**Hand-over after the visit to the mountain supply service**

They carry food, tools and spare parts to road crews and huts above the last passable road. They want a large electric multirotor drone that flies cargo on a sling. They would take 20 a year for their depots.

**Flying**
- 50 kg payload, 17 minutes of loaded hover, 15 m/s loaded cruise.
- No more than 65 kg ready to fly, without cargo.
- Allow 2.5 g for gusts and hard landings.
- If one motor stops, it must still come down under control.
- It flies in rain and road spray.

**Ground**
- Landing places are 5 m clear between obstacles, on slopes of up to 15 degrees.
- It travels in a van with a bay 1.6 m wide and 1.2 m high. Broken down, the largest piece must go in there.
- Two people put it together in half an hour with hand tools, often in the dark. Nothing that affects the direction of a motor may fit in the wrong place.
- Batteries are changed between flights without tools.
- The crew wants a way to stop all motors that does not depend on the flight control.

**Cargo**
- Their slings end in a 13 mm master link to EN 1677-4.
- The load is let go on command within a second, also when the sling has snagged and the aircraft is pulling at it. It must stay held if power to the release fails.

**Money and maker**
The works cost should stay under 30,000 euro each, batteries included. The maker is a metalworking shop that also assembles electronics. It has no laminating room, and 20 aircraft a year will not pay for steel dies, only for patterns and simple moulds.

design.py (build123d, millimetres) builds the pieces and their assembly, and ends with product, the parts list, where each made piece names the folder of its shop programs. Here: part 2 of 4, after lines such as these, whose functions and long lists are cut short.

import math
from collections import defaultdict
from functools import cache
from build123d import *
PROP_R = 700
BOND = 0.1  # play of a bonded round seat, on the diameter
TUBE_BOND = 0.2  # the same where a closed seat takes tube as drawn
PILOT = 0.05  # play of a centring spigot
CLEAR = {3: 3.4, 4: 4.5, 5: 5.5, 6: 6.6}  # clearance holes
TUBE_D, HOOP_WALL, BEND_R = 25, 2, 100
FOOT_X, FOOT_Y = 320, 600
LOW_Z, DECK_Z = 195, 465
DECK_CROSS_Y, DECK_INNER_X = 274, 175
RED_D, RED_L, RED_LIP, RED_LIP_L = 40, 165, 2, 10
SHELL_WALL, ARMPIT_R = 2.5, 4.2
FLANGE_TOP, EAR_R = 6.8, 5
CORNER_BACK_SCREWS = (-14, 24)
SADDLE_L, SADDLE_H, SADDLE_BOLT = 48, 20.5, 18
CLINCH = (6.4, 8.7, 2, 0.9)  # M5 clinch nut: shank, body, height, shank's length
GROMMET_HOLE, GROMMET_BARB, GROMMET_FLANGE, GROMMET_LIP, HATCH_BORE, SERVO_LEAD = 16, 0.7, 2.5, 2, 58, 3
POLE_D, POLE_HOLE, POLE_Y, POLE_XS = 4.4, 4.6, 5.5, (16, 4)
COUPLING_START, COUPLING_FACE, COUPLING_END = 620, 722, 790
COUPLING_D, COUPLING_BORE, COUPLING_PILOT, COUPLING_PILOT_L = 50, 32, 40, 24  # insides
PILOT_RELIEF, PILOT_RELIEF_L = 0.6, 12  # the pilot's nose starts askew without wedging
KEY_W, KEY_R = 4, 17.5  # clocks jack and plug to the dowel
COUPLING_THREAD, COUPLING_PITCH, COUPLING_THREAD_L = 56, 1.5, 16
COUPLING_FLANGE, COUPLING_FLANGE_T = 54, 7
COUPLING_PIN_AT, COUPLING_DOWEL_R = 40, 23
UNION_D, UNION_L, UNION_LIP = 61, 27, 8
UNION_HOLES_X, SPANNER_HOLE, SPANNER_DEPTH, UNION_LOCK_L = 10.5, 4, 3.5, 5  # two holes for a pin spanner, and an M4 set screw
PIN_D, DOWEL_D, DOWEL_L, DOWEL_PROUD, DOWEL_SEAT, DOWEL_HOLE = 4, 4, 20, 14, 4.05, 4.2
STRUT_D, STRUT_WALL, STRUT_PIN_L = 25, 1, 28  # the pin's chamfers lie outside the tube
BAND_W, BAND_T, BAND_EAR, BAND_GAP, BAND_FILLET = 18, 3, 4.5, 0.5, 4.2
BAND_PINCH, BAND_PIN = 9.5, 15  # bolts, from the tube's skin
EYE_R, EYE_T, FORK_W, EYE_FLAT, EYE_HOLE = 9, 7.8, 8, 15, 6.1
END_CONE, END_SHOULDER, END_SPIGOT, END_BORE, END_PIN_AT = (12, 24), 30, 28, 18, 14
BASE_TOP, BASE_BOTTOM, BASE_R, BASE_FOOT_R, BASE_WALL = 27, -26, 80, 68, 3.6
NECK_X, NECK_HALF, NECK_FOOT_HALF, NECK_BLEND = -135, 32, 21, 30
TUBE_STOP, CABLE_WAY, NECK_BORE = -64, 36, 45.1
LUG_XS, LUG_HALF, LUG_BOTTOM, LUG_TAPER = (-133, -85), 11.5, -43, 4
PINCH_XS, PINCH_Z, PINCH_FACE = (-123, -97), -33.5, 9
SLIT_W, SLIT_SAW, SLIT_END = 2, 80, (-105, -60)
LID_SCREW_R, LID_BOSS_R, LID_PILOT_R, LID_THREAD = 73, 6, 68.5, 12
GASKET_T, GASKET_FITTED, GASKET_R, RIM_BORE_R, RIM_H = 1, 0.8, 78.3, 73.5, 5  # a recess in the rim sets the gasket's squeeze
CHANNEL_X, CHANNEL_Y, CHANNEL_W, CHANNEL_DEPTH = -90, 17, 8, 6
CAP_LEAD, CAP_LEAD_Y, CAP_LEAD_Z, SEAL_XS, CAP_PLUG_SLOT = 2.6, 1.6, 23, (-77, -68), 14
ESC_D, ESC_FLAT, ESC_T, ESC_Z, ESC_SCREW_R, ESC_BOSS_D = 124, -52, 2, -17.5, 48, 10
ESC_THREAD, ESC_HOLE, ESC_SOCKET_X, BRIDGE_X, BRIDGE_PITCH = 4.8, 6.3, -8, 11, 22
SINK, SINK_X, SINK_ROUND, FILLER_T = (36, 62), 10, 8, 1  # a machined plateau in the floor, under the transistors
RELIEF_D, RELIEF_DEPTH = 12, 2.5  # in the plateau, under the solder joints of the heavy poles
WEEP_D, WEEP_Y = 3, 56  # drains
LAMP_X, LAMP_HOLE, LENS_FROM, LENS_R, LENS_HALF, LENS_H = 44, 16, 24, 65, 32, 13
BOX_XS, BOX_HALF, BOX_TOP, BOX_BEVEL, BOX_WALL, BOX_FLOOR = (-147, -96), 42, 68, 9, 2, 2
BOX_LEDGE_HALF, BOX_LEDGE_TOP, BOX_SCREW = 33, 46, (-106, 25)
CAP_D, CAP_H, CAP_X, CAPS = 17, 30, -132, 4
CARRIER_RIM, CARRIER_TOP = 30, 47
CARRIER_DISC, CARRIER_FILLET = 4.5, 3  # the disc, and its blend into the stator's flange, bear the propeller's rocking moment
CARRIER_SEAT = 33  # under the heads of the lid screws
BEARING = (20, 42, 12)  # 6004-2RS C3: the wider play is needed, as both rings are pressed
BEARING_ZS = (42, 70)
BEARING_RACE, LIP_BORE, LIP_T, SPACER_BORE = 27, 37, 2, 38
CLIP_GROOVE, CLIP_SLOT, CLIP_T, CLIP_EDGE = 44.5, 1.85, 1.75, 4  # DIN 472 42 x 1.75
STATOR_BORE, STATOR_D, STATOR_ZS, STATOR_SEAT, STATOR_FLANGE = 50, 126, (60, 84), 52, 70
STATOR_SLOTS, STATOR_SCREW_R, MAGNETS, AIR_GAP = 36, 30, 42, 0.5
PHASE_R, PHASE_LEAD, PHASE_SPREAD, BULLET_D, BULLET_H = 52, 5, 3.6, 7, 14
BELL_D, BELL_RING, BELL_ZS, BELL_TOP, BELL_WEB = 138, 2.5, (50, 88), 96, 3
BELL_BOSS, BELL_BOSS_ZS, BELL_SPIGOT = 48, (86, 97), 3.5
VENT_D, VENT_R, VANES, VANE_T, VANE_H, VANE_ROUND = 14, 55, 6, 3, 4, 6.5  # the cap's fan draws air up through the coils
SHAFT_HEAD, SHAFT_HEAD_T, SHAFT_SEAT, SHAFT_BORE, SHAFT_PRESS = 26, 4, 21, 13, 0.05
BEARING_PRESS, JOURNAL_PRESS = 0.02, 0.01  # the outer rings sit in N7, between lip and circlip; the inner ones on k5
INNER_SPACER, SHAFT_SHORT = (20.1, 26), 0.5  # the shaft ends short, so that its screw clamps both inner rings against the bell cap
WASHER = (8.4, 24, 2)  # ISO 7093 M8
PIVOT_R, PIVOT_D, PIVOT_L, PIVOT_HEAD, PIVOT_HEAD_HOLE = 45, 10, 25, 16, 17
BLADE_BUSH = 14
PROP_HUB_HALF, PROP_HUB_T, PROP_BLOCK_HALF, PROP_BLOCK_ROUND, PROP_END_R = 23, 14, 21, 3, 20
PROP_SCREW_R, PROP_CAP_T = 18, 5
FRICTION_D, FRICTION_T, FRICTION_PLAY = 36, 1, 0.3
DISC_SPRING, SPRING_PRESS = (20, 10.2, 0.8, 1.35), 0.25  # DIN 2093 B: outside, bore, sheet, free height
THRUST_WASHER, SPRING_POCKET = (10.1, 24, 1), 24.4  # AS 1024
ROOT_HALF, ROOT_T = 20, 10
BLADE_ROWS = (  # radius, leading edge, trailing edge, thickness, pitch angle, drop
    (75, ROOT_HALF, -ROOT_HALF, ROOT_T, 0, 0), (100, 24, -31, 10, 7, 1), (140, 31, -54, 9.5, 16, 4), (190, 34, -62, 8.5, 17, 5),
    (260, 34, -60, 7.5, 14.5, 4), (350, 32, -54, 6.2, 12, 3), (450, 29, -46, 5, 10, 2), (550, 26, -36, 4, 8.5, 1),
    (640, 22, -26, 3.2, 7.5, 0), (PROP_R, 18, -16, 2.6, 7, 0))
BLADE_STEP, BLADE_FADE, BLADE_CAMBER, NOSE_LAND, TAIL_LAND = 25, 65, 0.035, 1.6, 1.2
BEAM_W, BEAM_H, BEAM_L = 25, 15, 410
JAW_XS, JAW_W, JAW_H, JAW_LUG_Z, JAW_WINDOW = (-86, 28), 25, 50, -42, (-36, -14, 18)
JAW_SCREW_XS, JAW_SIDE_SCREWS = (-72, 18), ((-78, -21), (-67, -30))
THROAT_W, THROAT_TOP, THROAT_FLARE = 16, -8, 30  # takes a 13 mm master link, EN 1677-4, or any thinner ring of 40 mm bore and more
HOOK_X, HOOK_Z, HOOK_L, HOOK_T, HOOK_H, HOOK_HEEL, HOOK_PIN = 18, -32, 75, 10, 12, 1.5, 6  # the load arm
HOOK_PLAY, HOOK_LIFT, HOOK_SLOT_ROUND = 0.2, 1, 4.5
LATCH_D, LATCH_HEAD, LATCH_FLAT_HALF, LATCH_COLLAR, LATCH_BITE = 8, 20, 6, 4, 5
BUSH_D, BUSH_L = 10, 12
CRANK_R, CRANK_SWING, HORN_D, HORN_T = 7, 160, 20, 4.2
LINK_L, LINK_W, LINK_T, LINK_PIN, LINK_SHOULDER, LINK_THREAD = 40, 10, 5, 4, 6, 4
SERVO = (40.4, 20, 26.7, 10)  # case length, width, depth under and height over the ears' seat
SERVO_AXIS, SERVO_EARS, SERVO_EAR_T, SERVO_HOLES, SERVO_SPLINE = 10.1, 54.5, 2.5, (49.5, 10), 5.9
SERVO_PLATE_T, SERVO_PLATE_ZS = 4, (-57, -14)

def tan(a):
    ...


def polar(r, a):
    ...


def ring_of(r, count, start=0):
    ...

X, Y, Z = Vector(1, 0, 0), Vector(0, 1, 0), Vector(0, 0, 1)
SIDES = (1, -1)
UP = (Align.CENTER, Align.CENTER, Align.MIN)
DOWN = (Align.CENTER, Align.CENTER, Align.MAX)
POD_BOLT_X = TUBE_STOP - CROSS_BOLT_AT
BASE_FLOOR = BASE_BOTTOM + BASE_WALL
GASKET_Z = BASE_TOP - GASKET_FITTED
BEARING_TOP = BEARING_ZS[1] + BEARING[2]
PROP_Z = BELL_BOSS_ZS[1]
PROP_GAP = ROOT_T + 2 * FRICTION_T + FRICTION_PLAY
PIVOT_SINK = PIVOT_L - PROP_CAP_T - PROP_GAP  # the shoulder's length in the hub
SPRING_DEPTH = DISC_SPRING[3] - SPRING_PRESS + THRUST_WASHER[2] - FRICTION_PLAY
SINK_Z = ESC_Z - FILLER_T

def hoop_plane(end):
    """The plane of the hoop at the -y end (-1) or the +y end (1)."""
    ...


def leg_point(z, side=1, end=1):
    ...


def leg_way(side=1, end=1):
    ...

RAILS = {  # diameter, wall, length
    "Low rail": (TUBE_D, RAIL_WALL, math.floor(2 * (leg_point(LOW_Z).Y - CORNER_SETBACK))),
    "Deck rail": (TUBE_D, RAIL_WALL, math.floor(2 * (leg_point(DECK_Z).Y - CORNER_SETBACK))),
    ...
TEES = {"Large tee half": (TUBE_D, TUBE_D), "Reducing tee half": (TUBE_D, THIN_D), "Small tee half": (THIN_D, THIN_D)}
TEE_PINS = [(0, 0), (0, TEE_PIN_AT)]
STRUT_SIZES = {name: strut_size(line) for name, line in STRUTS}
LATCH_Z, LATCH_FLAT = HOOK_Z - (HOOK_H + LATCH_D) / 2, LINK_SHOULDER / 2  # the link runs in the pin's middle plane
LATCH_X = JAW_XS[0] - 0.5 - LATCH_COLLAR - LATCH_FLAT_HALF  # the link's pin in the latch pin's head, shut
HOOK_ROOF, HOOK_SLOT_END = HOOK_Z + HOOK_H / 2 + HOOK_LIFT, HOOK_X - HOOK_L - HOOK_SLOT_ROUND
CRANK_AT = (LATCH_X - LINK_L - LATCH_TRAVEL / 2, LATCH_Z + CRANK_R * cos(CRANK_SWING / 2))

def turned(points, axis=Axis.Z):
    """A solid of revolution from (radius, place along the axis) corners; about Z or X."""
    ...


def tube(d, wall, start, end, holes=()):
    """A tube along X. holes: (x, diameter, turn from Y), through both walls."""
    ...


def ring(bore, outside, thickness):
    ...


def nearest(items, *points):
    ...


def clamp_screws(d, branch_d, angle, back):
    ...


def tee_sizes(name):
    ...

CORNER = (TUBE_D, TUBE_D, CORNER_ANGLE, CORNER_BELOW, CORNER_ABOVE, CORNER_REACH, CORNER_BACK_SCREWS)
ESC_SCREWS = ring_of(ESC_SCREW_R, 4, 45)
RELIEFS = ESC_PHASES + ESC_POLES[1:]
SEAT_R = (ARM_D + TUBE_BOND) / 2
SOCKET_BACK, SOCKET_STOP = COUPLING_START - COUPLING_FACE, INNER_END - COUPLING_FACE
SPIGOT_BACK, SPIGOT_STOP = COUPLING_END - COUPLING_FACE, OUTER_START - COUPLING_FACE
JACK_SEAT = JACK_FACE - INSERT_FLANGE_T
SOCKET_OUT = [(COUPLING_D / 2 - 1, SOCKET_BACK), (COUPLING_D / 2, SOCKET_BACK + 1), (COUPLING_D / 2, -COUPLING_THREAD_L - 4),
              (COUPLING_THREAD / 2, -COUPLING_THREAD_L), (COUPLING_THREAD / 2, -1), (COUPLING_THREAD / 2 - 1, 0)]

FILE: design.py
SOCKET_IN = [(SEAT_R + 0.5, SOCKET_BACK), (SEAT_R, SOCKET_BACK + 0.5), (SEAT_R, SOCKET_STOP), (COUPLING_BORE / 2, SOCKET_STOP),
             (COUPLING_BORE / 2, JACK_SEAT - 0.5), (COUPLING_BORE / 2 + 0.5, JACK_SEAT), (COUPLING_PILOT / 2, JACK_SEAT),
             (COUPLING_PILOT / 2, -0.5), (COUPLING_PILOT / 2 + 0.5, 0)]
PILOT_R, NOSE_R = (COUPLING_PILOT - PILOT) / 2, (COUPLING_PILOT - PILOT_RELIEF) / 2
SPIGOT_OUT = [(NOSE_R - 1, -COUPLING_PILOT_L), (NOSE_R, 1.5 - COUPLING_PILOT_L), (NOSE_R, PILOT_RELIEF_L - COUPLING_PILOT_L),
              (PILOT_R, PILOT_RELIEF_L + 3 - COUPLING_PILOT_L), (PILOT_R, 0), (COUPLING_FLANGE / 2, 0), (COUPLING_FLANGE / 2, COUPLING_FLANGE_T),
              (COUPLING_D / 2, COUPLING_FLANGE_T), (COUPLING_D / 2, SPIGOT_BACK - 1), (COUPLING_D / 2 - 1, SPIGOT_BACK)]
SPIGOT_IN = [(COUPLING_BORE / 2 + 0.5, -COUPLING_PILOT_L), (COUPLING_BORE / 2, 0.5 - COUPLING_PILOT_L), (COUPLING_BORE / 2, SPIGOT_STOP),
             (SEAT_R, SPIGOT_STOP), (SEAT_R, SPIGOT_BACK - 0.5), (SEAT_R + 0.5, SPIGOT_BACK)]
UNION_BACK = COUPLING_FLANGE_T + UNION_LIP
UNION_FRONT, UNION_THREAD_END = UNION_BACK - UNION_L, COUPLING_FLANGE_T - 4
UNION_OUT = [(UNION_D / 2 - 1, UNION_FRONT), (UNION_D / 2, UNION_FRONT + 1), (UNION_D / 2, UNION_BACK - 2), (UNION_D / 2 - 2, UNION_BACK)]
UNION_IN = [(COUPLING_THREAD / 2, UNION_FRONT), (COUPLING_THREAD / 2, COUPLING_FLANGE_T), (COUPLING_D / 2 + 0.2, COUPLING_FLANGE_T), (COUPLING_D / 2 + 0.2, UNION_BACK)]
DOWEL_SOCKET, DOWEL_SPIGOT = (DOWEL_HOLE, DOWEL_PROUD + 1), (DOWEL_SEAT, DOWEL_L - DOWEL_PROUD + 0.5)  # diameter, depth


def coupling_half(outside, inside, pin_x, way, dowel):
    with BuildPart() as part:
        add(turned(outside + inside[::-1], Axis.X))
        Box(2 * (COUPLING_END - COUPLING_START), KEY_R, KEY_W, align=(Align.CENTER, Align.MIN, Align.CENTER), mode=Mode.SUBTRACT)
        with Locations(Location((pin_x, 0, 0), (90, 0, 0))):
            Cylinder(PIN_D / 2, UNION_D, mode=Mode.SUBTRACT)
        with Locations(Location((0, 0, COUPLING_DOWEL_R), (0, 90 * way, 0))):
            Cylinder(dowel[0] / 2, dowel[1], align=UP, mode=Mode.SUBTRACT)
    return part.part


def make_coupling_socket():
    return coupling_half(SOCKET_OUT, SOCKET_IN, SOCKET_STOP - COUPLING_PIN_AT, -1, DOWEL_SOCKET)


def make_coupling_spigot():
    """As it goes home, the pilot meets first, then the dowel, then the nut's thread, and the plug last."""
    return coupling_half(SPIGOT_OUT, SPIGOT_IN, SPIGOT_STOP + COUPLING_PIN_AT, 1, DOWEL_SPIGOT)


def make_union_nut():
    with BuildPart() as part:
        add(turned(UNION_OUT + UNION_IN[::-1], Axis.X))
        with Locations(*[Location((UNION_HOLES_X, side * UNION_D / 2, 0), (side * 90, 0, 0)) for side in SIDES]):
            Cylinder(SPANNER_HOLE / 2, SPANNER_DEPTH, align=UP, mode=Mode.SUBTRACT)
        with Locations((UNION_HOLES_X, 0, 0)):
            Cylinder(2, UNION_D, align=DOWN, mode=Mode.SUBTRACT)
    return part.part


def make_strut(name):
    length, twist = STRUT_SIZES[name]
    return tube(STRUT_D, STRUT_WALL, 0, length, [(END_PIN_AT, PIN_D, 0), (length - END_PIN_AT, PIN_D, twist)])


END_R, END_L = STRUT_D / 2 - STRUT_WALL - TUBE_BOND / 2, END_SHOULDER + END_SPIGOT
END_OUT = [(EYE_R, 0), (EYE_R, END_CONE[0]), (STRUT_D / 2, END_CONE[1]), (STRUT_D / 2, END_SHOULDER), (END_R, END_SHOULDER), (END_R, END_L - 1), (END_R - 1, END_L)]


def make_strut_end():
    """An eye round the bolt at x = 0, and a hollow spigot that is bonded and pinned in the strut."""
    with BuildPart() as part:
        with BuildSketch() as profile:
            with BuildLine():
                CenterArc((0, 0), EYE_R, 90, 90)
                Polyline(*[(x, r) for r, x in END_OUT], (END_L, END_BORE / 2), (END_CONE[1], END_BORE / 2), (END_CONE[1], 0), (-EYE_R, 0))
            make_face()
        revolve(profile.sketch, Axis.X)
        with Locations(*[(0, side * (EYE_T + STRUT_D) / 2, 0) for side in SIDES]):
            Box(2 * EYE_FLAT, STRUT_D, STRUT_D, mode=Mode.SUBTRACT)
        for x, d in ((0, EYE_HOLE), (END_SHOULDER + END_PIN_AT, PIN_D)):
            with Locations(Location((x, 0, 0), (90, 0, 0))):
                Cylinder(d / 2, 2 * STRUT_D, mode=Mode.SUBTRACT)
    return part.part


def band_outline(d):
    """Across the tube: the pinch ear at -x, the fork's ear at +x."""
    r = d / 2
    with BuildSketch() as face:
        Circle(r + BAND_T)
        with Locations((0, BAND_GAP)):
            Rectangle(r + BAND_PINCH + 4.5, BAND_EAR, align=(Align.MAX, Align.MIN))
        with Locations((0, FORK_W / 2)):
            Rectangle(r + BAND_PIN + BAND_W / 2, BAND_EAR, align=(Align.MIN, Align.MIN))
        for side, y in ((-1, BAND_GAP), (1, FORK_W / 2)):
            with Locations((side * d, y - d)):
                Rectangle(2 * d, 2 * d, mode=Mode.SUBTRACT)
        Circle(r + BOND / 2, mode=Mode.SUBTRACT)
        fillet([v for v in face.vertices() if abs(math.hypot(v.X, v.Y) - r - BAND_T) < 0.01 and v.Y > FORK_W / 2 + 0.5], BAND_FILLET)
    return face.sketch


def make_band_half(d):
    """Half a band clamp for a tube along Z; two alike take a strut's eye between their ears."""
    pin = d / 2 + BAND_PIN
    with BuildPart() as part:
        extrude(band_outline(d), BAND_W / 2, both=True)
        with BuildSketch(Plane.XZ) as ends:
            with Locations((pin, 0)):
                Rectangle(BAND_W, 2 * BAND_W, align=(Align.MIN, Align.CENTER))
                Circle(BAND_W / 2, mode=Mode.SUBTRACT)
                Circle(EYE_HOLE / 2)
            with Locations((-d / 2 - BAND_PINCH, 0)):
                Circle(CLEAR[4] / 2)
        extrude(ends.sketch, d, both=True, mode=Mode.SUBTRACT)
    return part.part


# ================================================================ Pod
LID_SCREWS = ring_of(LID_SCREW_R, 6, 30)
BOX_SCREWS = [(BOX_SCREW[0], side * BOX_SCREW[1]) for side in SIDES]
WEEPS = [(0, side * WEEP_Y) for side in SIDES]
STATOR_SCREWS = ring_of(STATOR_SCREW_R, 3, 60)
PROP_SCREWS = ring_of(PROP_SCREW_R, 4, 45)
PHASE_WAYS = [polar(PHASE_SPREAD, a) for a in (-60, 180, 60)]  # in the lid's grommet


def base_radius(z):
    return BASE_R - (BASE_TOP - z) * (BASE_R - BASE_FOOT_R) / (BASE_TOP - BASE_BOTTOM)


def base_outline(z, neck_x):
    half = NECK_HALF - (BASE_TOP - z) * (NECK_HALF - NECK_FOOT_HALF) / (BASE_TOP - BASE_BOTTOM)
    with BuildSketch(Plane.XY.offset(z)) as plan:
        Circle(base_radius(z))
        Rectangle(-neck_x, 2 * half, align=(Align.MAX, Align.CENTER))
        fillet([v for v in plan.vertices() if neck_x + 1 < v.X < 0], NECK_BLEND)
    return plan.sketch


def sink_outline(grow=0):
    with BuildSketch() as plan:
        with Locations((SINK_X, 0)):
            RectangleRounded(SINK[0] + 2 * grow, SINK[1] + 2 * grow, SINK_ROUND + grow)
    return plan.sketch


def base_room(stock):
    """The tub's inside, as its core leaves it."""
    top = BASE_TOP + stock
    with BuildPart() as room:
        with Locations((0, 0, BASE_FLOOR)):
            Cone(base_radius(BASE_FLOOR) - BASE_WALL, base_radius(top + 1) - BASE_WALL, top + 1 - BASE_FLOOR, align=UP)
        fillet(room.edges().group_by(Axis.Z)[0], 4)
        with Locations(*[(x, y, top + 1) for x, y in LID_SCREWS]):
            Cone(LID_BOSS_R + 1.5, LID_BOSS_R - stock * tan(1.5), top + 2 - BASE_FLOOR, align=DOWN, mode=Mode.SUBTRACT)
        add(turned([(RIM_BORE_R, top + 2), (RIM_BORE_R, BASE_TOP - RIM_H), (BASE_R, BASE_TOP - 3 * RIM_H), (BASE_R, top + 2)]), mode=Mode.SUBTRACT)
        with Locations((TUBE_STOP - 22, 0, BASE_FLOOR - 1)):  # the neck's stop for the tube stands into the room
            Cone(32, 27, top + 3 - BASE_FLOOR, align=UP, mode=Mode.SUBTRACT)
        with Locations(*[(x, y, BASE_FLOOR) for x, y in ESC_SCREWS]):
            Cone(ESC_BOSS_D / 2 + 1, ESC_BOSS_D / 2 - stock / (ESC_Z - BASE_FLOOR), ESC_Z - BASE_FLOOR + stock, align=UP, mode=Mode.SUBTRACT)
        loft([Pos(0, 0, BASE_FLOOR) * sink_outline(1), Pos(0, 0, SINK_Z + stock) * sink_outline(-stock / (SINK_Z - BASE_FLOOR))], ruled=True, mode=Mode.SUBTRACT)
    return room.part


def base_body(stock):
    """The outside as cast, with stock on the top, on the neck's end and under the lug."""
    with BuildPart() as part:
        loft([base_outline(BASE_BOTTOM, NECK_X - 1 - stock / 2), base_outline(BASE_TOP + stock, NECK_X - 1 - 1.5 * stock)], ruled=True)
        for z, inset in ((BASE_BOTTOM + 1, 0), (LUG_BOTTOM - stock, 1 + stock / (BASE_BOTTOM + 1 - LUG_BOTTOM))):
            with BuildSketch(Plane.XY.offset(z)):
                with Locations((sum(LUG_XS) / 2, 0)):
                    RectangleRounded(LUG_XS[1] - LUG_XS[0] - 2 * LUG_TAPER * inset, 2 * (LUG_HALF - inset), 3)
        loft(ruled=True)
        sole = part.edges().filter_by_position(Axis.Z, BASE_BOTTOM - 0.01, BASE_BOTTOM + 0.01)
        fillet([e for e in sole if abs(e.center().Y) <= LUG_HALF and LUG_XS[0] <= e.center().X <= LUG_XS[1]], 2)
    return part.part


def make_pod_base():
    """A tub for the speed controller, with a slit neck that grips the arm."""
    with BuildPart() as part:
        add(base_body(0))
        add(base_room(0), mode=Mode.SUBTRACT)
        split(bisect_by=Plane.YZ.offset(NECK_X))
        add(turned([(0, NECK_X), (NECK_BORE / 2 + 0.5, NECK_X), (NECK_BORE / 2, NECK_X + 0.5), (NECK_BORE / 2, TUBE_STOP), (CABLE_WAY / 2, TUBE_STOP),
                    (CABLE_WAY / 2, TUBE_STOP + 14), (0, TUBE_STOP + 14)], Axis.X), mode=Mode.SUBTRACT)
        with Locations((0, 0, BASE_TOP)):
            Cylinder(GASKET_R, GASKET_FITTED, align=DOWN, mode=Mode.SUBTRACT)
            Cylinder(LID_PILOT_R, 3, align=DOWN, mode=Mode.SUBTRACT)
            with Locations(*LID_SCREWS):
                Cylinder(2, LID_THREAD + 2, align=DOWN, mode=Mode.SUBTRACT)
            with Locations(*BOX_SCREWS):
                Cylinder(1.5, LID_THREAD - 2, align=DOWN, mode=Mode.SUBTRACT)
            with Locations((POD_BOLT_X, 0)):
                Hole(CLEAR[5] / 2)
        with BuildSketch(Plane.XY.offset(BASE_TOP)) as channel:
            SlotArc(Edge.make_line((CHANNEL_X, CHANNEL_Y), (TUBE_STOP + 12, CHANNEL_Y)), CHANNEL_W)
        extrude(channel.sketch, CHANNEL_DEPTH, dir=-Z, mode=Mode.SUBTRACT)
        with Locations(*[(x, y, ESC_Z) for x, y in ESC_SCREWS]):
            Cylinder(1.5, ESC_HOLE, align=DOWN, mode=Mode.SUBTRACT)
        with Locations(*at(RELIEFS, SINK_Z)):
            Cylinder(RELIEF_D / 2, RELIEF_DEPTH, align=DOWN, mode=Mode.SUBTRACT)
        for d, places in ((LAMP_HOLE, [(LAMP_X, 0)]), (WEEP_D, WEEPS)):
            with Locations(*at(places, BASE_FLOOR)):
                Cylinder(d / 2, 10, mode=Mode.SUBTRACT)
        with BuildSketch(Plane.XZ) as slit:
            with Locations((SLIT_END[0] - SLIT_SAW / 2, SLIT_END[1])):
                SlotCenterToCenter(SLIT_SAW, SLIT_SAW)
        extrude(slit.sketch, SLIT_W / 2, both=True, mode=Mode.SUBTRACT)
        with Locations(*[Location((x, 0, PINCH_Z), (-90, 0, 0)) for x in PINCH_XS]):
            Cylinder(CLEAR[5] / 2, 2 * LUG_HALF, align=UP, mode=Mode.SUBTRACT)
            Cylinder(2.5, 2 * LUG_HALF, align=DOWN, mode=Mode.SUBTRACT)
            with Locations((0, 0, PINCH_FACE)):
                Cylinder(5, 5, align=UP, mode=Mode.SUBTRACT)
    return part.part


def make_pod_gasket():
    with BuildPart() as part:
        with BuildSketch() as plan:
            Circle(GASKET_R - 0.3)
            Circle(LID_PILOT_R + 0.3, mode=Mode.SUBTRACT)
            with Locations(*LID_SCREWS):
                Circle(CLEAR[4] / 2, mode=Mode.SUBTRACT)
        extrude(plan.sketch, GASKET_T)
    return part.part


def make_gap_filler():
    """It carries the transistors' heat from the board into the tub's plateau."""
    with BuildPart() as part:
        extrude(sink_outline(), FILLER_T)
        with Locations(*RELIEFS):
            Hole(RELIEF_D / 2)
    return part.part


def make_lead_seal():
    """It closes the channel of the capacitors' leads under the gasket."""
    with BuildPart() as part:
        with BuildSketch(Plane.YZ.offset(SEAL_XS[0])) as section:
            with Locations((CHANNEL_Y, GASKET_Z)):
                Rectangle(CHANNEL_W, CHANNEL_DEPTH - GASKET_FITTED, align=(Align.CENTER, Align.MAX))
            with Locations(*[(CHANNEL_Y + side * CAP_LEAD_Y, CAP_LEAD_Z) for side in SIDES]):
                Circle(CAP_LEAD / 2, mode=Mode.SUBTRACT)
        extrude(section.sketch, SEAL_XS[1] - SEAL_XS[0])
    return part.part


def make_phase_plug():
    """A bullet socket that is soldered into the board, with the lead's plug in it."""
    return turned([(0, -ESC_T), (POLE_D / 2, -ESC_T), (POLE_D / 2, 0), (BULLET_D / 2, 0), (BULLET_D / 2, BULLET_H - 0.5), (BULLET_D / 2 - 0.5, BULLET_H), (0, BULLET_H)])


def make_lamp_lens():
    """The navigation lamp's lens under the pod's outer end."""
    with BuildPart() as part:
        for z, inset in ((0, 0), (-LENS_H, 3)):
            with BuildSketch(Plane.XY.offset(z)) as plan:
                Circle(LENS_R - inset)
                with Locations((LENS_FROM + inset, 0)):
                    Rectangle(LENS_R, 2 * (LENS_HALF - inset), align=(Align.MIN, Align.CENTER), mode=Mode.INTERSECT)
                fillet(plan.vertices(), 8 - inset)
        loft(ruled=True)
        with Locations((LAMP_X, 0, 0)):
            Cylinder(LAMP_HOLE / 2 - 0.15, BASE_WALL - 0.6, align=UP)
            Cylinder(LAMP_HOLE / 2 - 2, 2 * (LENS_H - 2), mode=Mode.SUBTRACT)
    return part.part


def box_outline(inset, ledge=True):
    with BuildSketch() as plan:
        with Locations((sum(BOX_XS) / 2, 0)):
            RectangleRounded(BOX_XS[1] - BOX_XS[0] - 2 * inset, 2 * (BOX_HALF - inset), BOX_BEVEL + 3 - inset)
        if ledge:
            with Locations((BOX_XS[1], 0)):
                Rectangle(50, 2 * (BOX_LEDGE_HALF - inset))
            Circle(BASE_R + 0.6 + inset, mode=Mode.SUBTRACT)
    return plan.sketch


def make_box_floor():
    with BuildPart() as part:
        with BuildSketch() as plan:
            add(box_outline(0))
            for d, places in ((CLEAR[3], BOX_SCREWS), (CLEAR[5], [(POD_BOLT_X, 0)])):
                with Locations(*places):
                    Circle(d / 2, mode=Mode.SUBTRACT)
            with Locations((CHANNEL_X, CHANNEL_Y)):
                SlotOverall(CAP_PLUG_SLOT, CHANNEL_W, rotation=90, mode=Mode.SUBTRACT)  # passes the bank's plug
        extrude(plan.sketch, BOX_FLOOR)
    return part.part


def box_body(inset):
    with BuildPart() as part:
        extrude(box_outline(inset, ledge=False), BOX_TOP - BASE_TOP - BOX_FLOOR - inset)
        chamfer(part.edges().group_by(Axis.Z)[-1], BOX_BEVEL - 0.6 * inset)
        extrude(box_outline(inset), BOX_LEDGE_TOP - BASE_TOP - BOX_FLOOR - inset)
    return part.part


def make_capacitor_cover():
    with BuildPart() as part:
        add(box_body(0))
        with BuildPart(mode=Mode.SUBTRACT):
            add(box_body(BOX_WALL))
            with Locations(*BOX_SCREWS):
                Cylinder(5, BOX_TOP, align=UP, mode=Mode.SUBTRACT)
        with Locations(*BOX_SCREWS):
            Cylinder(CLEAR[3] / 2, BOX_TOP, align=UP, mode=Mode.SUBTRACT)
            with Locations((0, 0, 4)):
                Cylinder(3.2, BOX_TOP, align=UP, mode=Mode.SUBTRACT)
    return part.part


def make_capacitor_bank():
    with BuildPart() as part:
        with BuildSketch() as foot:
            SlotCenterToCenter((CAPS - 1) * (CAP_D + 1), CAP_D + 3, rotation=90)
        extrude(foot.sketch, 4)
        with GridLocations(0, CAP_D + 1, 1, CAPS):
            Cylinder(CAP_D / 2, CAP_H, align=UP)
    return part.part


# ================================================================ Motor
BORE_R, POST_R, POST_TOP = (BEARING[1] - BEARING_PRESS) / 2, (STATOR_BORE - PILOT) / 2, BEARING_TOP + LIP_T
CLIP_Z = BEARING_ZS[0] - CLIP_SLOT
CARRIER_FOOT, LID_SPIGOT_R = CLIP_Z - CLIP_EDGE, LID_PILOT_R - PILOT
CARRIER_OUT = [(LID_SPIGOT_R - 0.5, BASE_TOP - 2.4), (LID_SPIGOT_R, BASE_TOP - 1.9), (LID_SPIGOT_R, BASE_TOP), (BASE_R, BASE_TOP), (BASE_R, CARRIER_RIM), (BELL_D / 2, CARRIER_TOP),
               (STATOR_FLANGE / 2, CARRIER_TOP), (STATOR_FLANGE / 2, STATOR_SEAT), (POST_R, STATOR_SEAT), (POST_R, POST_TOP - 0.8), (POST_R - 0.8, POST_TOP)]
DISH_R, DISH_Z = LID_SPIGOT_R - 2, CARRIER_TOP - CARRIER_DISC
CARRIER_IN = [(DISH_R, BASE_TOP - 2.4), (DISH_R, DISH_Z), (BORE_R + 5, DISH_Z), (BORE_R + 5, CARRIER_FOOT), (BORE_R + 0.5, CARRIER_FOOT), (BORE_R, CARRIER_FOOT + 0.5),
              (BORE_R, CLIP_Z), (CLIP_GROOVE / 2, CLIP_Z), (CLIP_GROOVE / 2, BEARING_ZS[0]), (BORE_R, BEARING_ZS[0]), (BORE_R, BEARING_TOP), (LIP_BORE / 2, BEARING_TOP), (LIP_BORE / 2, POST_TOP)]


def make_stator_carrier():
    """The tub's lid, with the post that holds both bearings and the stator."""
    with BuildPart() as part:
        add(turned(CARRIER_OUT + CARRIER_IN[::-1]))
        fillet(part.edges().filter_by(GeomType.CIRCLE).filter_by(lambda e: abs(e.radius - STATOR_FLANGE / 2) < 0.01).sort_by(Axis.Z)[0], CARRIER_FILLET)
        with Locations(*[(x, y, CARRIER_SEAT) for x, y in LID_SCREWS]):
            Cylinder(4, CARRIER_TOP, align=UP, mode=Mode.SUBTRACT)
            Cylinder(CLEAR[4] / 2, CARRIER_TOP, mode=Mode.SUBTRACT)
        for d, places in ((4, STATOR_SCREWS), (GROMMET_HOLE, [(PHASE_R, 0)])):
            with Locations(*[(x, y, STATOR_SEAT) for x, y in places]):
                Cylinder(d / 2, STATOR_SEAT - DISH_Z, align=DOWN, mode=Mode.SUBTRACT)
    return part.part


def make_grommet(hole, panel, *ways):
    """Pushed in from above, until its barb springs out under the panel. ways: (bore, places)."""
    r, flange, top = hole / 2, hole / 2 + GROMMET_FLANGE, panel + GROMMET_LIP
    with BuildPart() as part:
        add(turned([(0, -GROMMET_LIP), (r - 0.5, -GROMMET_LIP), (r + GROMMET_BARB, 0), (r, 0), (r, panel), (flange, panel), (flange, top - 0.8), (flange - 0.8, top), (0, top)]))
        for bore, places in ways:
            with Locations(*places):
                Cylinder(bore / 2, 2 * top, mode=Mode.SUBTRACT)
    return part.part


def make_bearing_ring(inner):
    bore, outside, width = BEARING
    if inner:
        return ring(bore, BEARING_RACE, width)
    seal, r = LIP_BORE / 2 - 1, BEARING_RACE / 2 + 0.2
    return turned([(r, 0.4), (seal, 0.4), (seal, 0), (outside / 2 - 0.3, 0), (outside / 2, 0.3), (outside / 2, width - 0.3), (outside / 2 - 0.3, width), (seal, width), (seal, width - 0.4), (r, width - 0.4)])


SPACER_D, SPACER_L = BEARING[1] - 0.1, BEARING_ZS[1] - BEARING_ZS[0] - BEARING[2]


def make_bearing_spacer():
    return ring(SPACER_BORE, SPACER_D, SPACER_L)


def make_inner_spacer():
    """Faced as a pair with the outer one, which sets the bearings' play."""
    return ring(*INNER_SPACER, SPACER_L)


def make_circlip():
    with BuildPart() as part:
        with BuildSketch() as plan:
            Circle(CLIP_GROOVE / 2)
            with Locations((0, -0.8)):
                Circle(CLIP_GROOVE / 2 - 3.3, mode=Mode.SUBTRACT)
            with Locations((6, -18.2), (-6, -18.2)):
                Circle(2.5)
                Circle(1.25, mode=Mode.SUBTRACT)
            Rectangle(7.1, CLIP_GROOVE, align=(Align.CENTER, Align.MAX), mode=Mode.SUBTRACT)
        extrude(plan.sketch, CLIP_T)
    return part.part


def make_motor_stator():
    """Laminations with their coils, on a spider."""
    low, high = STATOR_ZS
    r, yoke = STATOR_D / 2, 47
    with BuildPart() as part:
        add(turned([(STATOR_BORE / 2, STATOR_SEAT), (STATOR_FLANGE / 2, STATOR_SEAT), (STATOR_FLANGE / 2, STATOR_SEAT + 4), (STATOR_BORE / 2 + 1.3, STATOR_SEAT + 4),
                    (STATOR_BORE / 2 + 1.3, high - 4), (STATOR_BORE / 2, high - 4)]))
        with BuildSketch(Plane.XY.offset(low)) as core:
            Circle(r)
            Circle(r - 1.5, mode=Mode.SUBTRACT)
            with PolarLocations(r, STATOR_SLOTS, 180 / STATOR_SLOTS):
                Rectangle(6, 2, mode=Mode.SUBTRACT)
            Circle(yoke + 3.5)
            Circle(yoke, mode=Mode.SUBTRACT)
        extrude(core.sketch, high - low)
        with BuildSketch(Plane.XY.offset(low)) as spokes:
            with PolarLocations((STATOR_BORE / 2 + yoke) / 2 + 0.7, 6, 30):
                Rectangle(yoke - STATOR_BORE / 2, 3)
        extrude(spokes.sketch, high - low - 6)
        with BuildSketch(Plane.YZ.offset(yoke + 2.5)) as coil:
            with Locations((0, (low + high) / 2)):
                SlotCenterToCenter(high - low, 7.8, rotation=90)
        one = extrude(coil.sketch, r - yoke - 3.7, mode=Mode.PRIVATE)
        with PolarLocations(0, STATOR_SLOTS):
            add(one)
        with Locations(*[(x, y, STATOR_SEAT) for x, y in STATOR_SCREWS]):
            Cylinder(CLEAR[4] / 2, 4, align=UP, mode=Mode.SUBTRACT)
    return part.part


RING_R = BELL_D / 2 - BELL_RING


def make_motor_rotor():
    """A steel ring with its magnets."""
    inner = STATOR_D / 2 + AIR_GAP
    with BuildPart() as part:
        add(turned([(RING_R, BELL_ZS[0]), (BELL_D / 2, BELL_ZS[0]), (BELL_D / 2, BELL_ZS[1]), (RING_R, BELL_ZS[1])]))
        with BuildSketch(Plane.XY.offset(STATOR_ZS[0])) as magnets:
            with PolarLocations((inner + RING_R + 0.2) / 2, MAGNETS):
                Rectangle(RING_R + 0.2 - inner, 8)
        extrude(magnets.sketch, STATOR_ZS[1] - STATOR_ZS[0])
    return part.part


NOSE_D, NOSE_Z, BELL_UNDER = INNER_SPACER[1], BEARING_TOP, BELL_TOP - BELL_WEB
VANE_Z, VENTS = BELL_UNDER - VANE_H, ring_of(VENT_R, VANES, 180 / VANES)  # the vents lie clear of the propeller's hub
BELL_FOOT, BELL_PILOT = BELL_ZS[1] - BELL_SPIGOT, RING_R - BOND / 4
BELL_OUT = [(BELL_PILOT - 0.5, BELL_FOOT), (BELL_PILOT, BELL_FOOT + 0.5), (BELL_PILOT, BELL_ZS[1]), (BELL_D / 2, BELL_ZS[1]), (BELL_D / 2, BELL_TOP - 3),
            (BELL_D / 2 - 3, BELL_TOP), (BELL_BOSS / 2 + 1, BELL_TOP), (BELL_BOSS / 2, PROP_Z)]
BELL_IN = [(RING_R - 2.5, BELL_FOOT), (RING_R - 2.5, VANE_Z), (BELL_BOSS / 2, VANE_Z), (BELL_BOSS / 2, BELL_BOSS_ZS[0]), (NOSE_D / 2, BELL_BOSS_ZS[0]),
           (NOSE_D / 2, NOSE_Z), (SHAFT_SEAT / 2, NOSE_Z), (SHAFT_SEAT / 2, PROP_Z - 0.5), (SHAFT_SEAT / 2 + 0.5, PROP_Z)]


def fan_channels():
    with BuildSketch() as plan:
        Circle(BELL_IN[0][0])
        Circle(BELL_BOSS / 2, mode=Mode.SUBTRACT)
        with PolarLocations(BELL_D / 4, VANES):
            Rectangle(BELL_D / 2, VANE_T, mode=Mode.SUBTRACT)
        fillet(plan.vertices(), VANE_ROUND)
    return plan.sketch


def make_bell_cap():
    """Radial vanes on its underside fling the air out through the vents."""
    with BuildPart() as part:
        add(turned(BELL_OUT + BELL_IN[::-1]))
        extrude(Pos(0, 0, VANE_Z) * fan_channels(), VANE_H, mode=Mode.SUBTRACT)
        for d, places in ((5, PROP_SCREWS), (VENT_D, VENTS)):
            with Locations(*[(x, y, PROP_Z) for x, y in places]):
                Cylinder(d / 2, PROP_Z - BELL_BOSS_ZS[0], align=DOWN, mode=Mode.SUBTRACT)
    return part.part


SHAFT_FOOT, SHAFT_TOP, SHAFT_THREAD_L, JOURNAL_R = BEARING_ZS[0] + SHAFT_SHORT, PROP_Z + SHAFT_HEAD_T, 18, (BEARING[0] + JOURNAL_PRESS) / 2
SHAFT_OUT = [(JOURNAL_R - 0.6, SHAFT_FOOT), (JOURNAL_R, SHAFT_FOOT + 1.2), (JOURNAL_R, NOSE_Z + 1), ((SHAFT_SEAT + SHAFT_PRESS) / 2, NOSE_Z + 2.5),
             ((SHAFT_SEAT + SHAFT_PRESS) / 2, PROP_Z), ((SHAFT_HEAD - PILOT) / 2, PROP_Z), ((SHAFT_HEAD - PILOT) / 2, SHAFT_TOP - 0.6), (SHAFT_HEAD / 2 - 0.6, SHAFT_TOP)]


def make_motor_shaft():
    """Pressed through the bell cap; its head takes the thrust and centres the propeller. M8 below."""
    step = SHAFT_FOOT + SHAFT_THREAD_L
    return turned(SHAFT_OUT + [(SHAFT_BORE / 2, SHAFT_TOP), (SHAFT_BORE / 2, step), (4, step), (4, SHAFT_FOOT)])


def make_shaft_washer():
    return ring(*WASHER)

# ================================================================ Propeller
PIVOTS = [(side * PIVOT_R, 0) for side in SIDES]


def prop_outline():
    with BuildSketch() as plan:
        SlotCenterToCenter(2 * PIVOT_R, 2 * PROP_END_R)
        Polygon(*[(side * x, side * y) for side in SIDES for x, y in ((PIVOT_R, -PROP_END_R), (PIVOT_R, PROP_END_R), (PROP_BLOCK_HALF, PROP_HUB_HALF), (-PROP_BLOCK_HALF, PROP_HUB_HALF))], align=None)
    return plan.sketch


def prop_block():
    with BuildSketch() as plan:
        RectangleRounded(2 * PROP_BLOCK_HALF, 2 * PROP_HUB_HALF, PROP_BLOCK_ROUND)
    return plan.sketch


def make_propeller_hub():
    """The blades' screws stand head down, shut in by the bell; their shoulders bear 5 mm or more in hub and cap."""
    with BuildPart() as part:
        extrude(prop_outline(), PROP_HUB_T)
        extrude(prop_block(), PROP_HUB_T + PROP_GAP)
        add(turned([(0, 0), (SHAFT_HEAD / 2 + 0.5, 0), (SHAFT_HEAD / 2, 0.5), (SHAFT_HEAD / 2, PROP_HUB_T + PROP_GAP), (0, PROP_HUB_T + PROP_GAP)]), mode=Mode.SUBTRACT)
        for d, places in ((CLEAR[5], PROP_SCREWS), (PIVOT_D, PIVOTS)):
            with Locations(*places):
                Cylinder(d / 2, PROP_HUB_T + PROP_GAP, align=UP, mode=Mode.SUBTRACT)
        with Locations(*[(x, y, PROP_HUB_T) for x, y in PIVOTS]):
            Cylinder(SPRING_POCKET / 2, SPRING_DEPTH, align=DOWN, mode=Mode.SUBTRACT)
        with Locations(*PIVOTS):
            Cylinder(PIVOT_HEAD_HOLE / 2, PROP_HUB_T - PIVOT_SINK, align=UP, mode=Mode.SUBTRACT)
    return part.part


def make_propeller_cap():
    with BuildPart() as part:
        with BuildSketch() as plan:
            add(prop_outline())
            for d, places in ((CLEAR[5], PROP_SCREWS), (PIVOT_D, PIVOTS), (SHAFT_HEAD - 8, [(0, 0)])):
                with Locations(*places):
                    Circle(d / 2, mode=Mode.SUBTRACT)
        extrude(plan.sketch, PROP_CAP_T)
    return part.part


def make_friction_washer():
    return ring(PIVOT_D + 0.3, FRICTION_D, FRICTION_T)


def make_disc_spring():
    """At its free height: the thrust washer presses it 0.25 flatter, which takes 490 N and brakes the blade with 2 N m."""
    outside, bore, sheet, high = DISC_SPRING
    return turned([(outside / 2, 0), (outside / 2, sheet), (bore / 2, high), (bore / 2, high - sheet)])


def blade_row(r):
    """The blade's sizes at a radius, on smooth curves through BLADE_ROWS."""
    rows = BLADE_ROWS
    k = max(n for n in range(len(rows) - 1) if rows[n][0] <= r)
    rates = [[(v - u) / (b[0] - a[0]) for u, v in zip(a, b)] for a, b in zip(rows, rows[1:])]
    slopes = [[1] + [0] * 5, *([2 * p * q / (p + q) if p * q > 0 else 0 for p, q in zip(a, b)] for a, b in zip(rates, rates[1:])), rates[-1]]
    h = rows[k + 1][0] - rows[k][0]
    t = (r - rows[k][0]) / h
    return [(1 + 2 * t) * (1 - t) ** 2 * a + t * (1 - t) ** 2 * h * p + t * t * (3 - 2 * t) * b + t * t * (t - 1) * h * q
            for a, b, p, q in zip(rows[k], rows[k + 1], slopes[k], slopes[k + 1])]


def blade_section(r, hand):
    """A cambered aerofoil with a small land at each edge; toward the shank it fades into a rectangle."""
    _, lead, trail, thick, pitch, drop = blade_row(r)
    fade = min((r - BLADE_ROWS[0][0]) / BLADE_FADE, 1)
    fade = fade * fade * (3 - 2 * fade)
    sides = []
    for side in SIDES:
        points = []
        for u in (0, 0.04, 0.12, 0.25, 0.4, 0.6, 0.8, 1):
            y, land = lead + (trail - lead) * u, NOSE_LAND + (TAIL_LAND - NOSE_LAND) * u
            foil = land + (thick - land) * u ** 0.6 * (1 - u) / 0.347
            middle = y * tan(pitch) - drop + fade * BLADE_CAMBER * (lead - trail) * 4 * u * (1 - u)
            points.append(Vector(r - PIVOT_R, hand * y, middle + side * (thick + fade * (foil - thick)) / 2))
        sides.append(points)
    curves = [Edge.make_spline(points, parameters=[0, 0.05, 0.135, 0.265, 0.41, 0.605, 0.8, 1]) for points in sides]
    return Wire([curves[0], Edge.make_line(sides[0][-1], sides[1][-1]), curves[1], Edge.make_line(sides[1][0], sides[0][0])])


@cache
def blade_foil(hand):
    return Solid.make_loft([blade_section(r, hand) for r in range(BLADE_ROWS[0][0], PROP_R + 1, BLADE_STEP)])


def make_blade(hand):
    """Along +x from its pivot. hand 1 turns counter-clockwise, -1 clockwise.
    Carbon skins on a foam core, solid in the shank, which carries the centrifugal pull and the lift's moment to the bush."""
    with BuildPart() as part:
        with BuildSketch() as shank:
            Circle(ROOT_HALF)
            Rectangle(BLADE_ROWS[0][0] - PIVOT_R, 2 * ROOT_HALF, align=(Align.MIN, Align.CENTER))
            Circle((BLADE_BUSH + BOND) / 2, mode=Mode.SUBTRACT)
        extrude(shank.sketch, ROOT_T / 2, both=True)
        add(blade_foil(hand))
    return part.part


# ================================================================ Cargo release
BEAM_HOLES = [side * DECK_INNER_X + way * SADDLE_BOLT for side in SIDES for way in SIDES] + list(JAW_SCREW_XS)
SERVO_MIDDLE = SERVO_AXIS - SERVO[0] / 2
SERVO_SCREWS = [(SERVO_MIDDLE + a * SERVO_HOLES[0] / 2, b * SERVO_HOLES[1] / 2) for a in SIDES for b in SIDES]
JAW_THREAD_L = 12


def make_cargo_beam():
    with BuildPart() as part:
        Box(BEAM_L, BEAM_W, BEAM_H)
        with Locations(*[(x, 0) for x in BEAM_HOLES]):
            Cylinder(CLEAR[5] / 2, BEAM_H, mode=Mode.SUBTRACT)
    return part.part


def jaw_outline():
    """The throat flares toward its mouth."""
    (left, right), half, knee = JAW_XS, THROAT_W / 2, HOOK_Z + HOOK_H / 2
    corners = [(left, 0, 3), (left, -JAW_H, 3), (HOOK_X - HOOK_L + LATCH_BITE, -JAW_H, 10), (-half - (knee - JAW_LUG_Z) * tan(THROAT_FLARE), JAW_LUG_Z, 6), (-half, knee, 6),
               (-half, THROAT_TOP, 6), (half, THROAT_TOP, 6), (half, JAW_LUG_Z, 9), (right, JAW_LUG_Z, 9), (right, 0, 3)]
    with BuildSketch(Plane.XZ) as face:
        Polygon(*[(x, z) for x, z, _ in corners], align=None)
        for x, z, radius in corners:
            fillet(nearest(face.vertices(), (x, z)), radius)
    return face.sketch


def hook_slot():
    with BuildSketch() as plan:
        with Locations((HOOK_SLOT_END, 0)):
            RectangleRounded(JAW_XS[1] + 10 - HOOK_SLOT_END, HOOK_T + 2 * HOOK_PLAY, HOOK_SLOT_ROUND, align=(Align.MIN, Align.CENTER))
    return plan.sketch


def make_release_jaw():
    """The load arm lies in its slot and closes the throat, in which the sling's ring hangs."""
    with BuildPart() as part:
        extrude(jaw_outline(), JAW_W / 2, both=True)
        extrude(Pos(0, 0, HOOK_ROOF) * hook_slot(), -JAW_H, mode=Mode.SUBTRACT)
        for x, z, d in (JAW_WINDOW, (HOOK_X, HOOK_Z, HOOK_PIN), *[(x, z, 4) for x, z in JAW_SIDE_SCREWS]):
            with Locations((x, 0, z)):
                Cylinder(d / 2, JAW_W, rotation=(90, 0, 0), mode=Mode.SUBTRACT)
        with Locations(*[(x, 0) for x in JAW_SCREW_XS]):
            Cylinder(2.5, JAW_THREAD_L + 2.5, align=DOWN, mode=Mode.SUBTRACT)
        with Locations((HOOK_SLOT_END, 0, LATCH_Z)):
            Cylinder(BUSH_D / 2, 2 * (HOOK_SLOT_END - JAW_XS[0]), rotation=(0, 90, 0), mode=Mode.SUBTRACT)
    return part.part


def load_arm_outline():
    r = HOOK_H / 2
    with BuildSketch() as plan:
        with Locations(((r - HOOK_L) / 2, 0)):
            Rectangle(HOOK_L + r, HOOK_H)
        for corner, radius in (((r, r), r), ((r, -r), HOOK_HEEL), ((-HOOK_L, -r), 1), ((-HOOK_L, r), 1)):
            fillet(nearest(plan.vertices(), corner), radius)
    return plan.sketch


def make_load_arm():
    """Along -x from its pivot. The ring hangs at a quarter of its length, and its tip rests on the latch pin."""
    with BuildPart() as part:
        extrude(load_arm_outline(), HOOK_T / 2, both=True)
        Cylinder((HOOK_PIN + HOOK_PLAY) / 2, HOOK_T, mode=Mode.SUBTRACT)
    return part.part


def make_latch_bush():
    """Sold oversize; it takes its size from the jaw's reamed bore."""
    return turned([(LATCH_D / 2, 0), (BUSH_D / 2 - 0.2, 0), (BUSH_D / 2, 0.6), (BUSH_D / 2, BUSH_L - 0.6), (BUSH_D / 2 - 0.2, BUSH_L), (LATCH_D / 2, BUSH_L)])


SERVO_TAPPED = [(CRANK_AT[0] + x, CRANK_AT[1] + y) for x, y in SERVO_SCREWS]


def make_servo_plate():
    (left, right), (low, high) = (CRANK_AT[0] + SERVO_MIDDLE - SERVO_EARS / 2 - 5, HOOK_SLOT_END), SERVO_PLATE_ZS
    with BuildPart() as part:
        with BuildSketch() as plan:
            with Locations(((left + right) / 2, (low + high) / 2)):
                RectangleRounded(right - left, high - low, 3)
            with Locations((CRANK_AT[0] + SERVO_MIDDLE, CRANK_AT[1])):
                Rectangle(SERVO[0] + 0.5, SERVO[1] + 0.5, mode=Mode.SUBTRACT)
            for d, places in ((4, SERVO_TAPPED), (CLEAR[4], JAW_SIDE_SCREWS)):
                with Locations(*places):
                    Circle(d / 2, mode=Mode.SUBTRACT)
        extrude(plan.sketch, SERVO_PLATE_T)
    return part.part


LATCH_TIP, LATCH_NECK, LATCH_R = HOOK_X - HOOK_L + LATCH_BITE + 1 - LATCH_X, LATCH_FLAT_HALF + LATCH_COLLAR, (LATCH_D - PILOT) / 2
LATCH_OUT = [(LATCH_HEAD / 2 - 0.5, -LATCH_FLAT_HALF), (LATCH_HEAD / 2, 0.5 - LATCH_FLAT_HALF), (LATCH_HEAD / 2, LATCH_NECK), (LATCH_R, LATCH_NECK),
             (LATCH_R, LATCH_TIP - 1), (LATCH_R - 1, LATCH_TIP)]


def make_latch_pin():
    with BuildPart() as part:
        add(turned([(0, -LATCH_FLAT_HALF), *LATCH_OUT, (0, LATCH_TIP)], Axis.X))
        with Locations((0, LATCH_FLAT, 0)):
            Box(2 * LATCH_FLAT_HALF, LATCH_HEAD, LATCH_HEAD, align=(Align.CENTER, Align.MAX, Align.CENTER), mode=Mode.SUBTRACT)
        Cylinder(1.5, 2 * LATCH_HEAD, rotation=(90, 0, 0), mode=Mode.SUBTRACT)
    return part.part


def make_latch_link():
    with BuildPart() as part:
        with BuildSketch() as plan:
            SlotCenterToCenter(LINK_L, LINK_W)
            with GridLocations(LINK_L, 0, 2, 1):
                Circle((LINK_PIN + PILOT) / 2, mode=Mode.SUBTRACT)
        extrude(plan.sketch, LINK_T)
    return part.part


def make_servo_case():
    """The ears' seat lies at z = 0, the output on the z axis."""
    length, width, under, over = SERVO
    with BuildPart() as part:
        with Locations((SERVO_MIDDLE, 0, -under)):
            Box(length, width, under + over, align=UP)
        fillet(part.edges().filter_by(Axis.Z), 1)
        with BuildSketch() as ears:
            with Locations((SERVO_MIDDLE, 0)):
                RectangleRounded(SERVO_EARS, width, 1.6)
            with Locations(*SERVO_SCREWS):
                Circle(2.2, mode=Mode.SUBTRACT)
        extrude(ears.sketch, SERVO_EAR_T)
        with Locations((0, 0, over)):
            Cylinder(6.5, 1.6, align=UP)
            Cylinder(SERVO_SPLINE / 2 + 0.05, 6, mode=Mode.SUBTRACT)
    return part.part


SERVO_Y = JAW_W / 2 + SERVO_PLATE_T + SERVO_EAR_T  # the ears lie on the plate's outer face
HORN_FACE = SERVO_Y - LATCH_FLAT


def make_servo_output():
    """The spline with its round aluminium horn, which serves as the crank."""
    with BuildPart() as part:
        with Locations((0, 0, HORN_FACE)):
            Cylinder(SERVO_SPLINE / 2, HORN_FACE - SERVO[3] + 2.8, align=DOWN)
            Cylinder(HORN_D / 2, HORN_T, align=DOWN)
            Cylinder(2.8, 0.5, align=DOWN, mode=Mode.SUBTRACT)  # its screw lies sunk, under the link's way
            with PolarLocations(CRANK_R, 4):
                Cylinder(1.5, HORN_T, align=DOWN, mode=Mode.SUBTRACT)
    return part.part


# ================================================================ Standard fasteners
SOCKET_HEADS = {3: (5.5, 3, 2.5), 4: (7, 4, 3), 5: (8.5, 5, 4)}  # ISO 4762: head, height, key
BUTTON_HEADS = {3: (5.7, 1.65, 2), 4: (7.6, 2.2, 2.5), 5: (9.5, 2.75, 3), 6: (10.5, 3.3, 4), 8: (14, 4.4, 5)}  # ISO 7380
LOCK_NUTS = {4: (7, 3.2, 5), 5: (8, 4.7, 6.2), 6: (10, 5.2, 7), 8: (13, 6.8, 9.2)}  # ISO 10511: flats, hexagon's height, whole height


def with_socket(profile, key, depth):
    with BuildPart() as part:
        add(turned(profile))
        with BuildSketch(Plane.XY.offset(profile[-1][1])) as hexagon:
            RegularPolygon(key / 2, 6, major_radius=False)
        extrude(hexagon.sketch, -depth, mode=Mode.SUBTRACT)
    return part.part


def shank(d, length):
    return [(0, -length), (d / 2 - 0.1 * d, -length), (d / 2, 0.1 * d - length), (d / 2, 0)]


def make_cap_screw(d, length):
    head, high, key = SOCKET_HEADS[d]
    return with_socket(shank(d, length) + [(head / 2, 0), (head / 2, 0.9 * high), (0.45 * head, high), (0, high)], key, 0.55 * high)


def make_button_screw(d, length):
    head, high, key = BUTTON_HEADS[d]
    return with_socket(shank(d, length) + [(head / 2, 0), (head / 2, 0.15 * high), (0.45 * head, 0.4 * high), (0.36 * head, 0.72 * high), (0.6 * key, high), (0, high)], key, 0.6 * high)


def make_shoulder_screw(d, length, thread, thread_l, head, high):
    """The shoulder's end lies at z = 0."""
    return with_socket(shank(thread, thread_l) + [(d / 2 - 0.01, 0), (d / 2 - 0.01, length), (head / 2, length), (head / 2, length + 0.9 * high), (0.46 * head, length + high), (0, length + high)], d / 2, 0.6 * high)


def make_set_screw(d, length):
    return with_socket(shank(d, length) + [(0, 0)], d / 2, d / 2)


def make_lock_nut(d):
    flats, hexagon_h, high = LOCK_NUTS[d]
    with BuildPart() as part:
        with BuildSketch() as hexagon:
            RegularPolygon(flats / 2, 6, major_radius=False)
        extrude(hexagon.sketch, hexagon_h)
        with Locations((0, 0, hexagon_h)):
            Cone(0.47 * flats, 0.4 * flats, high - hexagon_h, align=UP)
        Cylinder(d / 2, high, align=UP, mode=Mode.SUBTRACT)
    return part.part


def make_clinch_nut():
    stem, body, high, low = CLINCH
    return turned([(2.5, -low), (stem / 2, -low), (stem / 2, 0), (body / 2, 0), (body / 2, high), (2.5, high)])


def make_pin(d, length, bore=0):
    """A dowel, or with a bore a spring pin."""
    return turned([(bore / 2, 0), (d / 2 - 0.4, 0), (d / 2, 0.4), (d / 2, length - 0.4), (d / 2 - 0.4, length), (bore / 2, length)])


# ================================================================ Where each copy goes, what holds it, and in which order
# Nuts are self-locking, and every screw in a tapped hole has thread locker. Cap screws are A4-80.
PLACES, BODIES = defaultdict(list), defaultdict(list, frame=[])
JOINS, JOINTS, STOPS, DRIVES, CABLES = [], [], [], [], []
FLIP = Rot(180, 0, 0)
BAND_WAY_IN = 60


def frame(origin, x, z):
    return Plane(origin, x, z).location


def way_of(place, way):
    return (place * Pos(way)).position - place.position


def point_of(place, point):
    return (place * Pos(point)).position


def listed(vector):
    return [round(v, 4) for v in vector]


def join(kind, piece, *others):
    JOINS.extend([piece, other, kind] for other in others)


class Bench:
    """The steps of one sub-assembly. Places and ways are given in the bench's own frame."""

    def __init__(self, name, place=Location(), body="frame"):
        self.name, self.place, self.body, self.steps = name, place, body, []

    def copy(self, name, place, body=None):
        PLACES[name].append(self.place * place)
        BODIES[body or self.body].append(f"{name}-{len(PLACES[name])}")
        return f"{name}-{len(PLACES[name])}"

    def step(self, copies, way, travel, **more):
        self.steps.append({"put": copies, **({"from": listed(way_of(self.place, way)), "travel": travel} if way else {}), **more})

    def put_all(self, name, places, way=None, travel=40, body=None, **more):
        copies = [self.copy(name, place, body) for place in places]
        self.step(copies, way, travel, **more)
        return copies

    def put(self, name, place=Location(), way=None, travel=40, body=None, **more):
        return self.put_all(name, [place], way, travel, body, **more)[0]

    def drive(self, name, places, body=None):
        """Screws and nuts, each along its own z."""
        travel = int(name.rpartition("x")[2]) + 15 if "x" in name else 25
        return self.put_all(name, places, way_of(places[0], Z), travel, body)

    def take(self, other, way=None, travel=40):
        self.steps.append({"group": other.name, "steps": other.steps})
        self.step(["@" + other.name], way, travel)


def at(points, z, turn=Location()):
    return [Pos(x, y, z) * turn for x, y in points]


def cable(d, colour, place, *route):
    """route: (point, way), in the frame of place."""
    CABLES.append({"d": d, "finish": f"{colour} rubber", "through": [["frame", listed(point_of(place, Vector(p))), listed(way_of(place, Vector(w).normalized()))] for p, w in route]})


def build_hoop(end):
    bench = Bench(f"hoop {(end + 3) // 2}", hoop_plane(end).location)
    bow = bench.put("Foot bow")
    join("weld", bow, bench.put("Arch", Rot(0, 90 + 90 * end, 0), Y))  # TIG, all round
    for turn, way in ((Rot(-90, 0, 0), Y), (Rot(90, 0, 0), -Y)):
        join("glue", bow, *bench.put_all("Foot pad", at([(side * FOOT_X, 0) for side in SIDES], 0, turn), way, 30))
    return bench


def build_side(bench, name, z, side):
    """A rail between two legs, in two corner clamps."""
    places = [frame(leg_point(z, side, end), leg_way(side, end), leg_way(side, end).cross(-Y * end)) for end in SIDES]
    out = way_of(places[0], Z * side)
    halves = [("Corner seat", "Corner cap") if way_of(place, Z).dot(out) > 0 else ("Corner cap", "Corner seat") for place in places]
    inner = [bench.put(pair[0], place, -out, 30) for pair, place in zip(halves, places)]
    rail = bench.put(name, Pos(side * leg_point(z).X, 0, z) * Rot(0, 0, 90), out, 30)
    outer = [bench.put(pair[1], place, out, 30) for pair, place in zip(halves, places)]
    for end, place, *pair in zip(SIDES, places, inner, outer):
        bench.drive("Screw M4x14", [place * p for p in at(clamp_screws(*CORNER[:3], CORNER_BACK_SCREWS), FLANGE_TOP)])
        for half in pair:
            join("clamp", half, rail, f"{'Foot bow' if z == LOW_Z else 'Arch'}-{(end + 3) // 2}")  # also bedded in retaining adhesive
    return rail


def build_rung(bench, name, tee, middle, along, reach, holders):
    """A level tube between two others, in a tee at each end."""
    ends = [(middle + along * side * reach, -along * side) for side in SIDES]
    uppers, lowers = ([frame(p, branch.cross(up), up) for p, branch in ends] for up in (Z, -Z))
    below = bench.put_all(tee, lowers, -Z, 30)
    if name == "Low cross tube":
        aside = Bench(f"cross tube {len(PLACES[name]) + 1}", frame(middle, along, Z))
        rung = aside.put(name)
        join("glue", rung, aside.put("Red sleeve", way=X, travel=RAILS[name][2] / 2 + RED_L))
        bench.take(aside, Z, 30)
    else:
        rung = bench.put(name, frame(middle, along, Z), Z, 30)
    above = bench.put_all(tee, uppers, Z, 30)
    if tee == "Large tee half":
        high = TUBE_D + 2 * SHELL_WALL
        pins = bench.put_all(f"Spring pin {PIN_D}x{high:g}", [place * p for place in uppers for p in at(TEE_PINS, -high / 2)], Z, high + 10)
        for n, (half, holder) in enumerate(zip(above, holders)):
            for pin, pinned in zip(pins[2 * n:], (holder, rung)):
                join("press", pin, half, pinned)
    screws = clamp_screws(*TEES[tee], 90, tee_sizes(tee)[-1])[::3]
    for places in (uppers, lowers):
        bench.drive("Screw M4x14", [place * p for place in places for p in at(screws, FLANGE_TOP)])
    for holder, *pair in zip(holders, below, above):
        for half in pair:
            join("clamp", half, rung, holder)  # also bedded in retaining adhesive
    return rung


def build_saddles(bench, spots, z, rails):
    for turn, way in ((FLIP, -Z), (Location(), Z)):
        for half, rail in zip(bench.put_all("Saddle half", at(spots, z, Rot(0, 0, 90) * turn), way, 30), rails):
            join("clamp", half, rail)
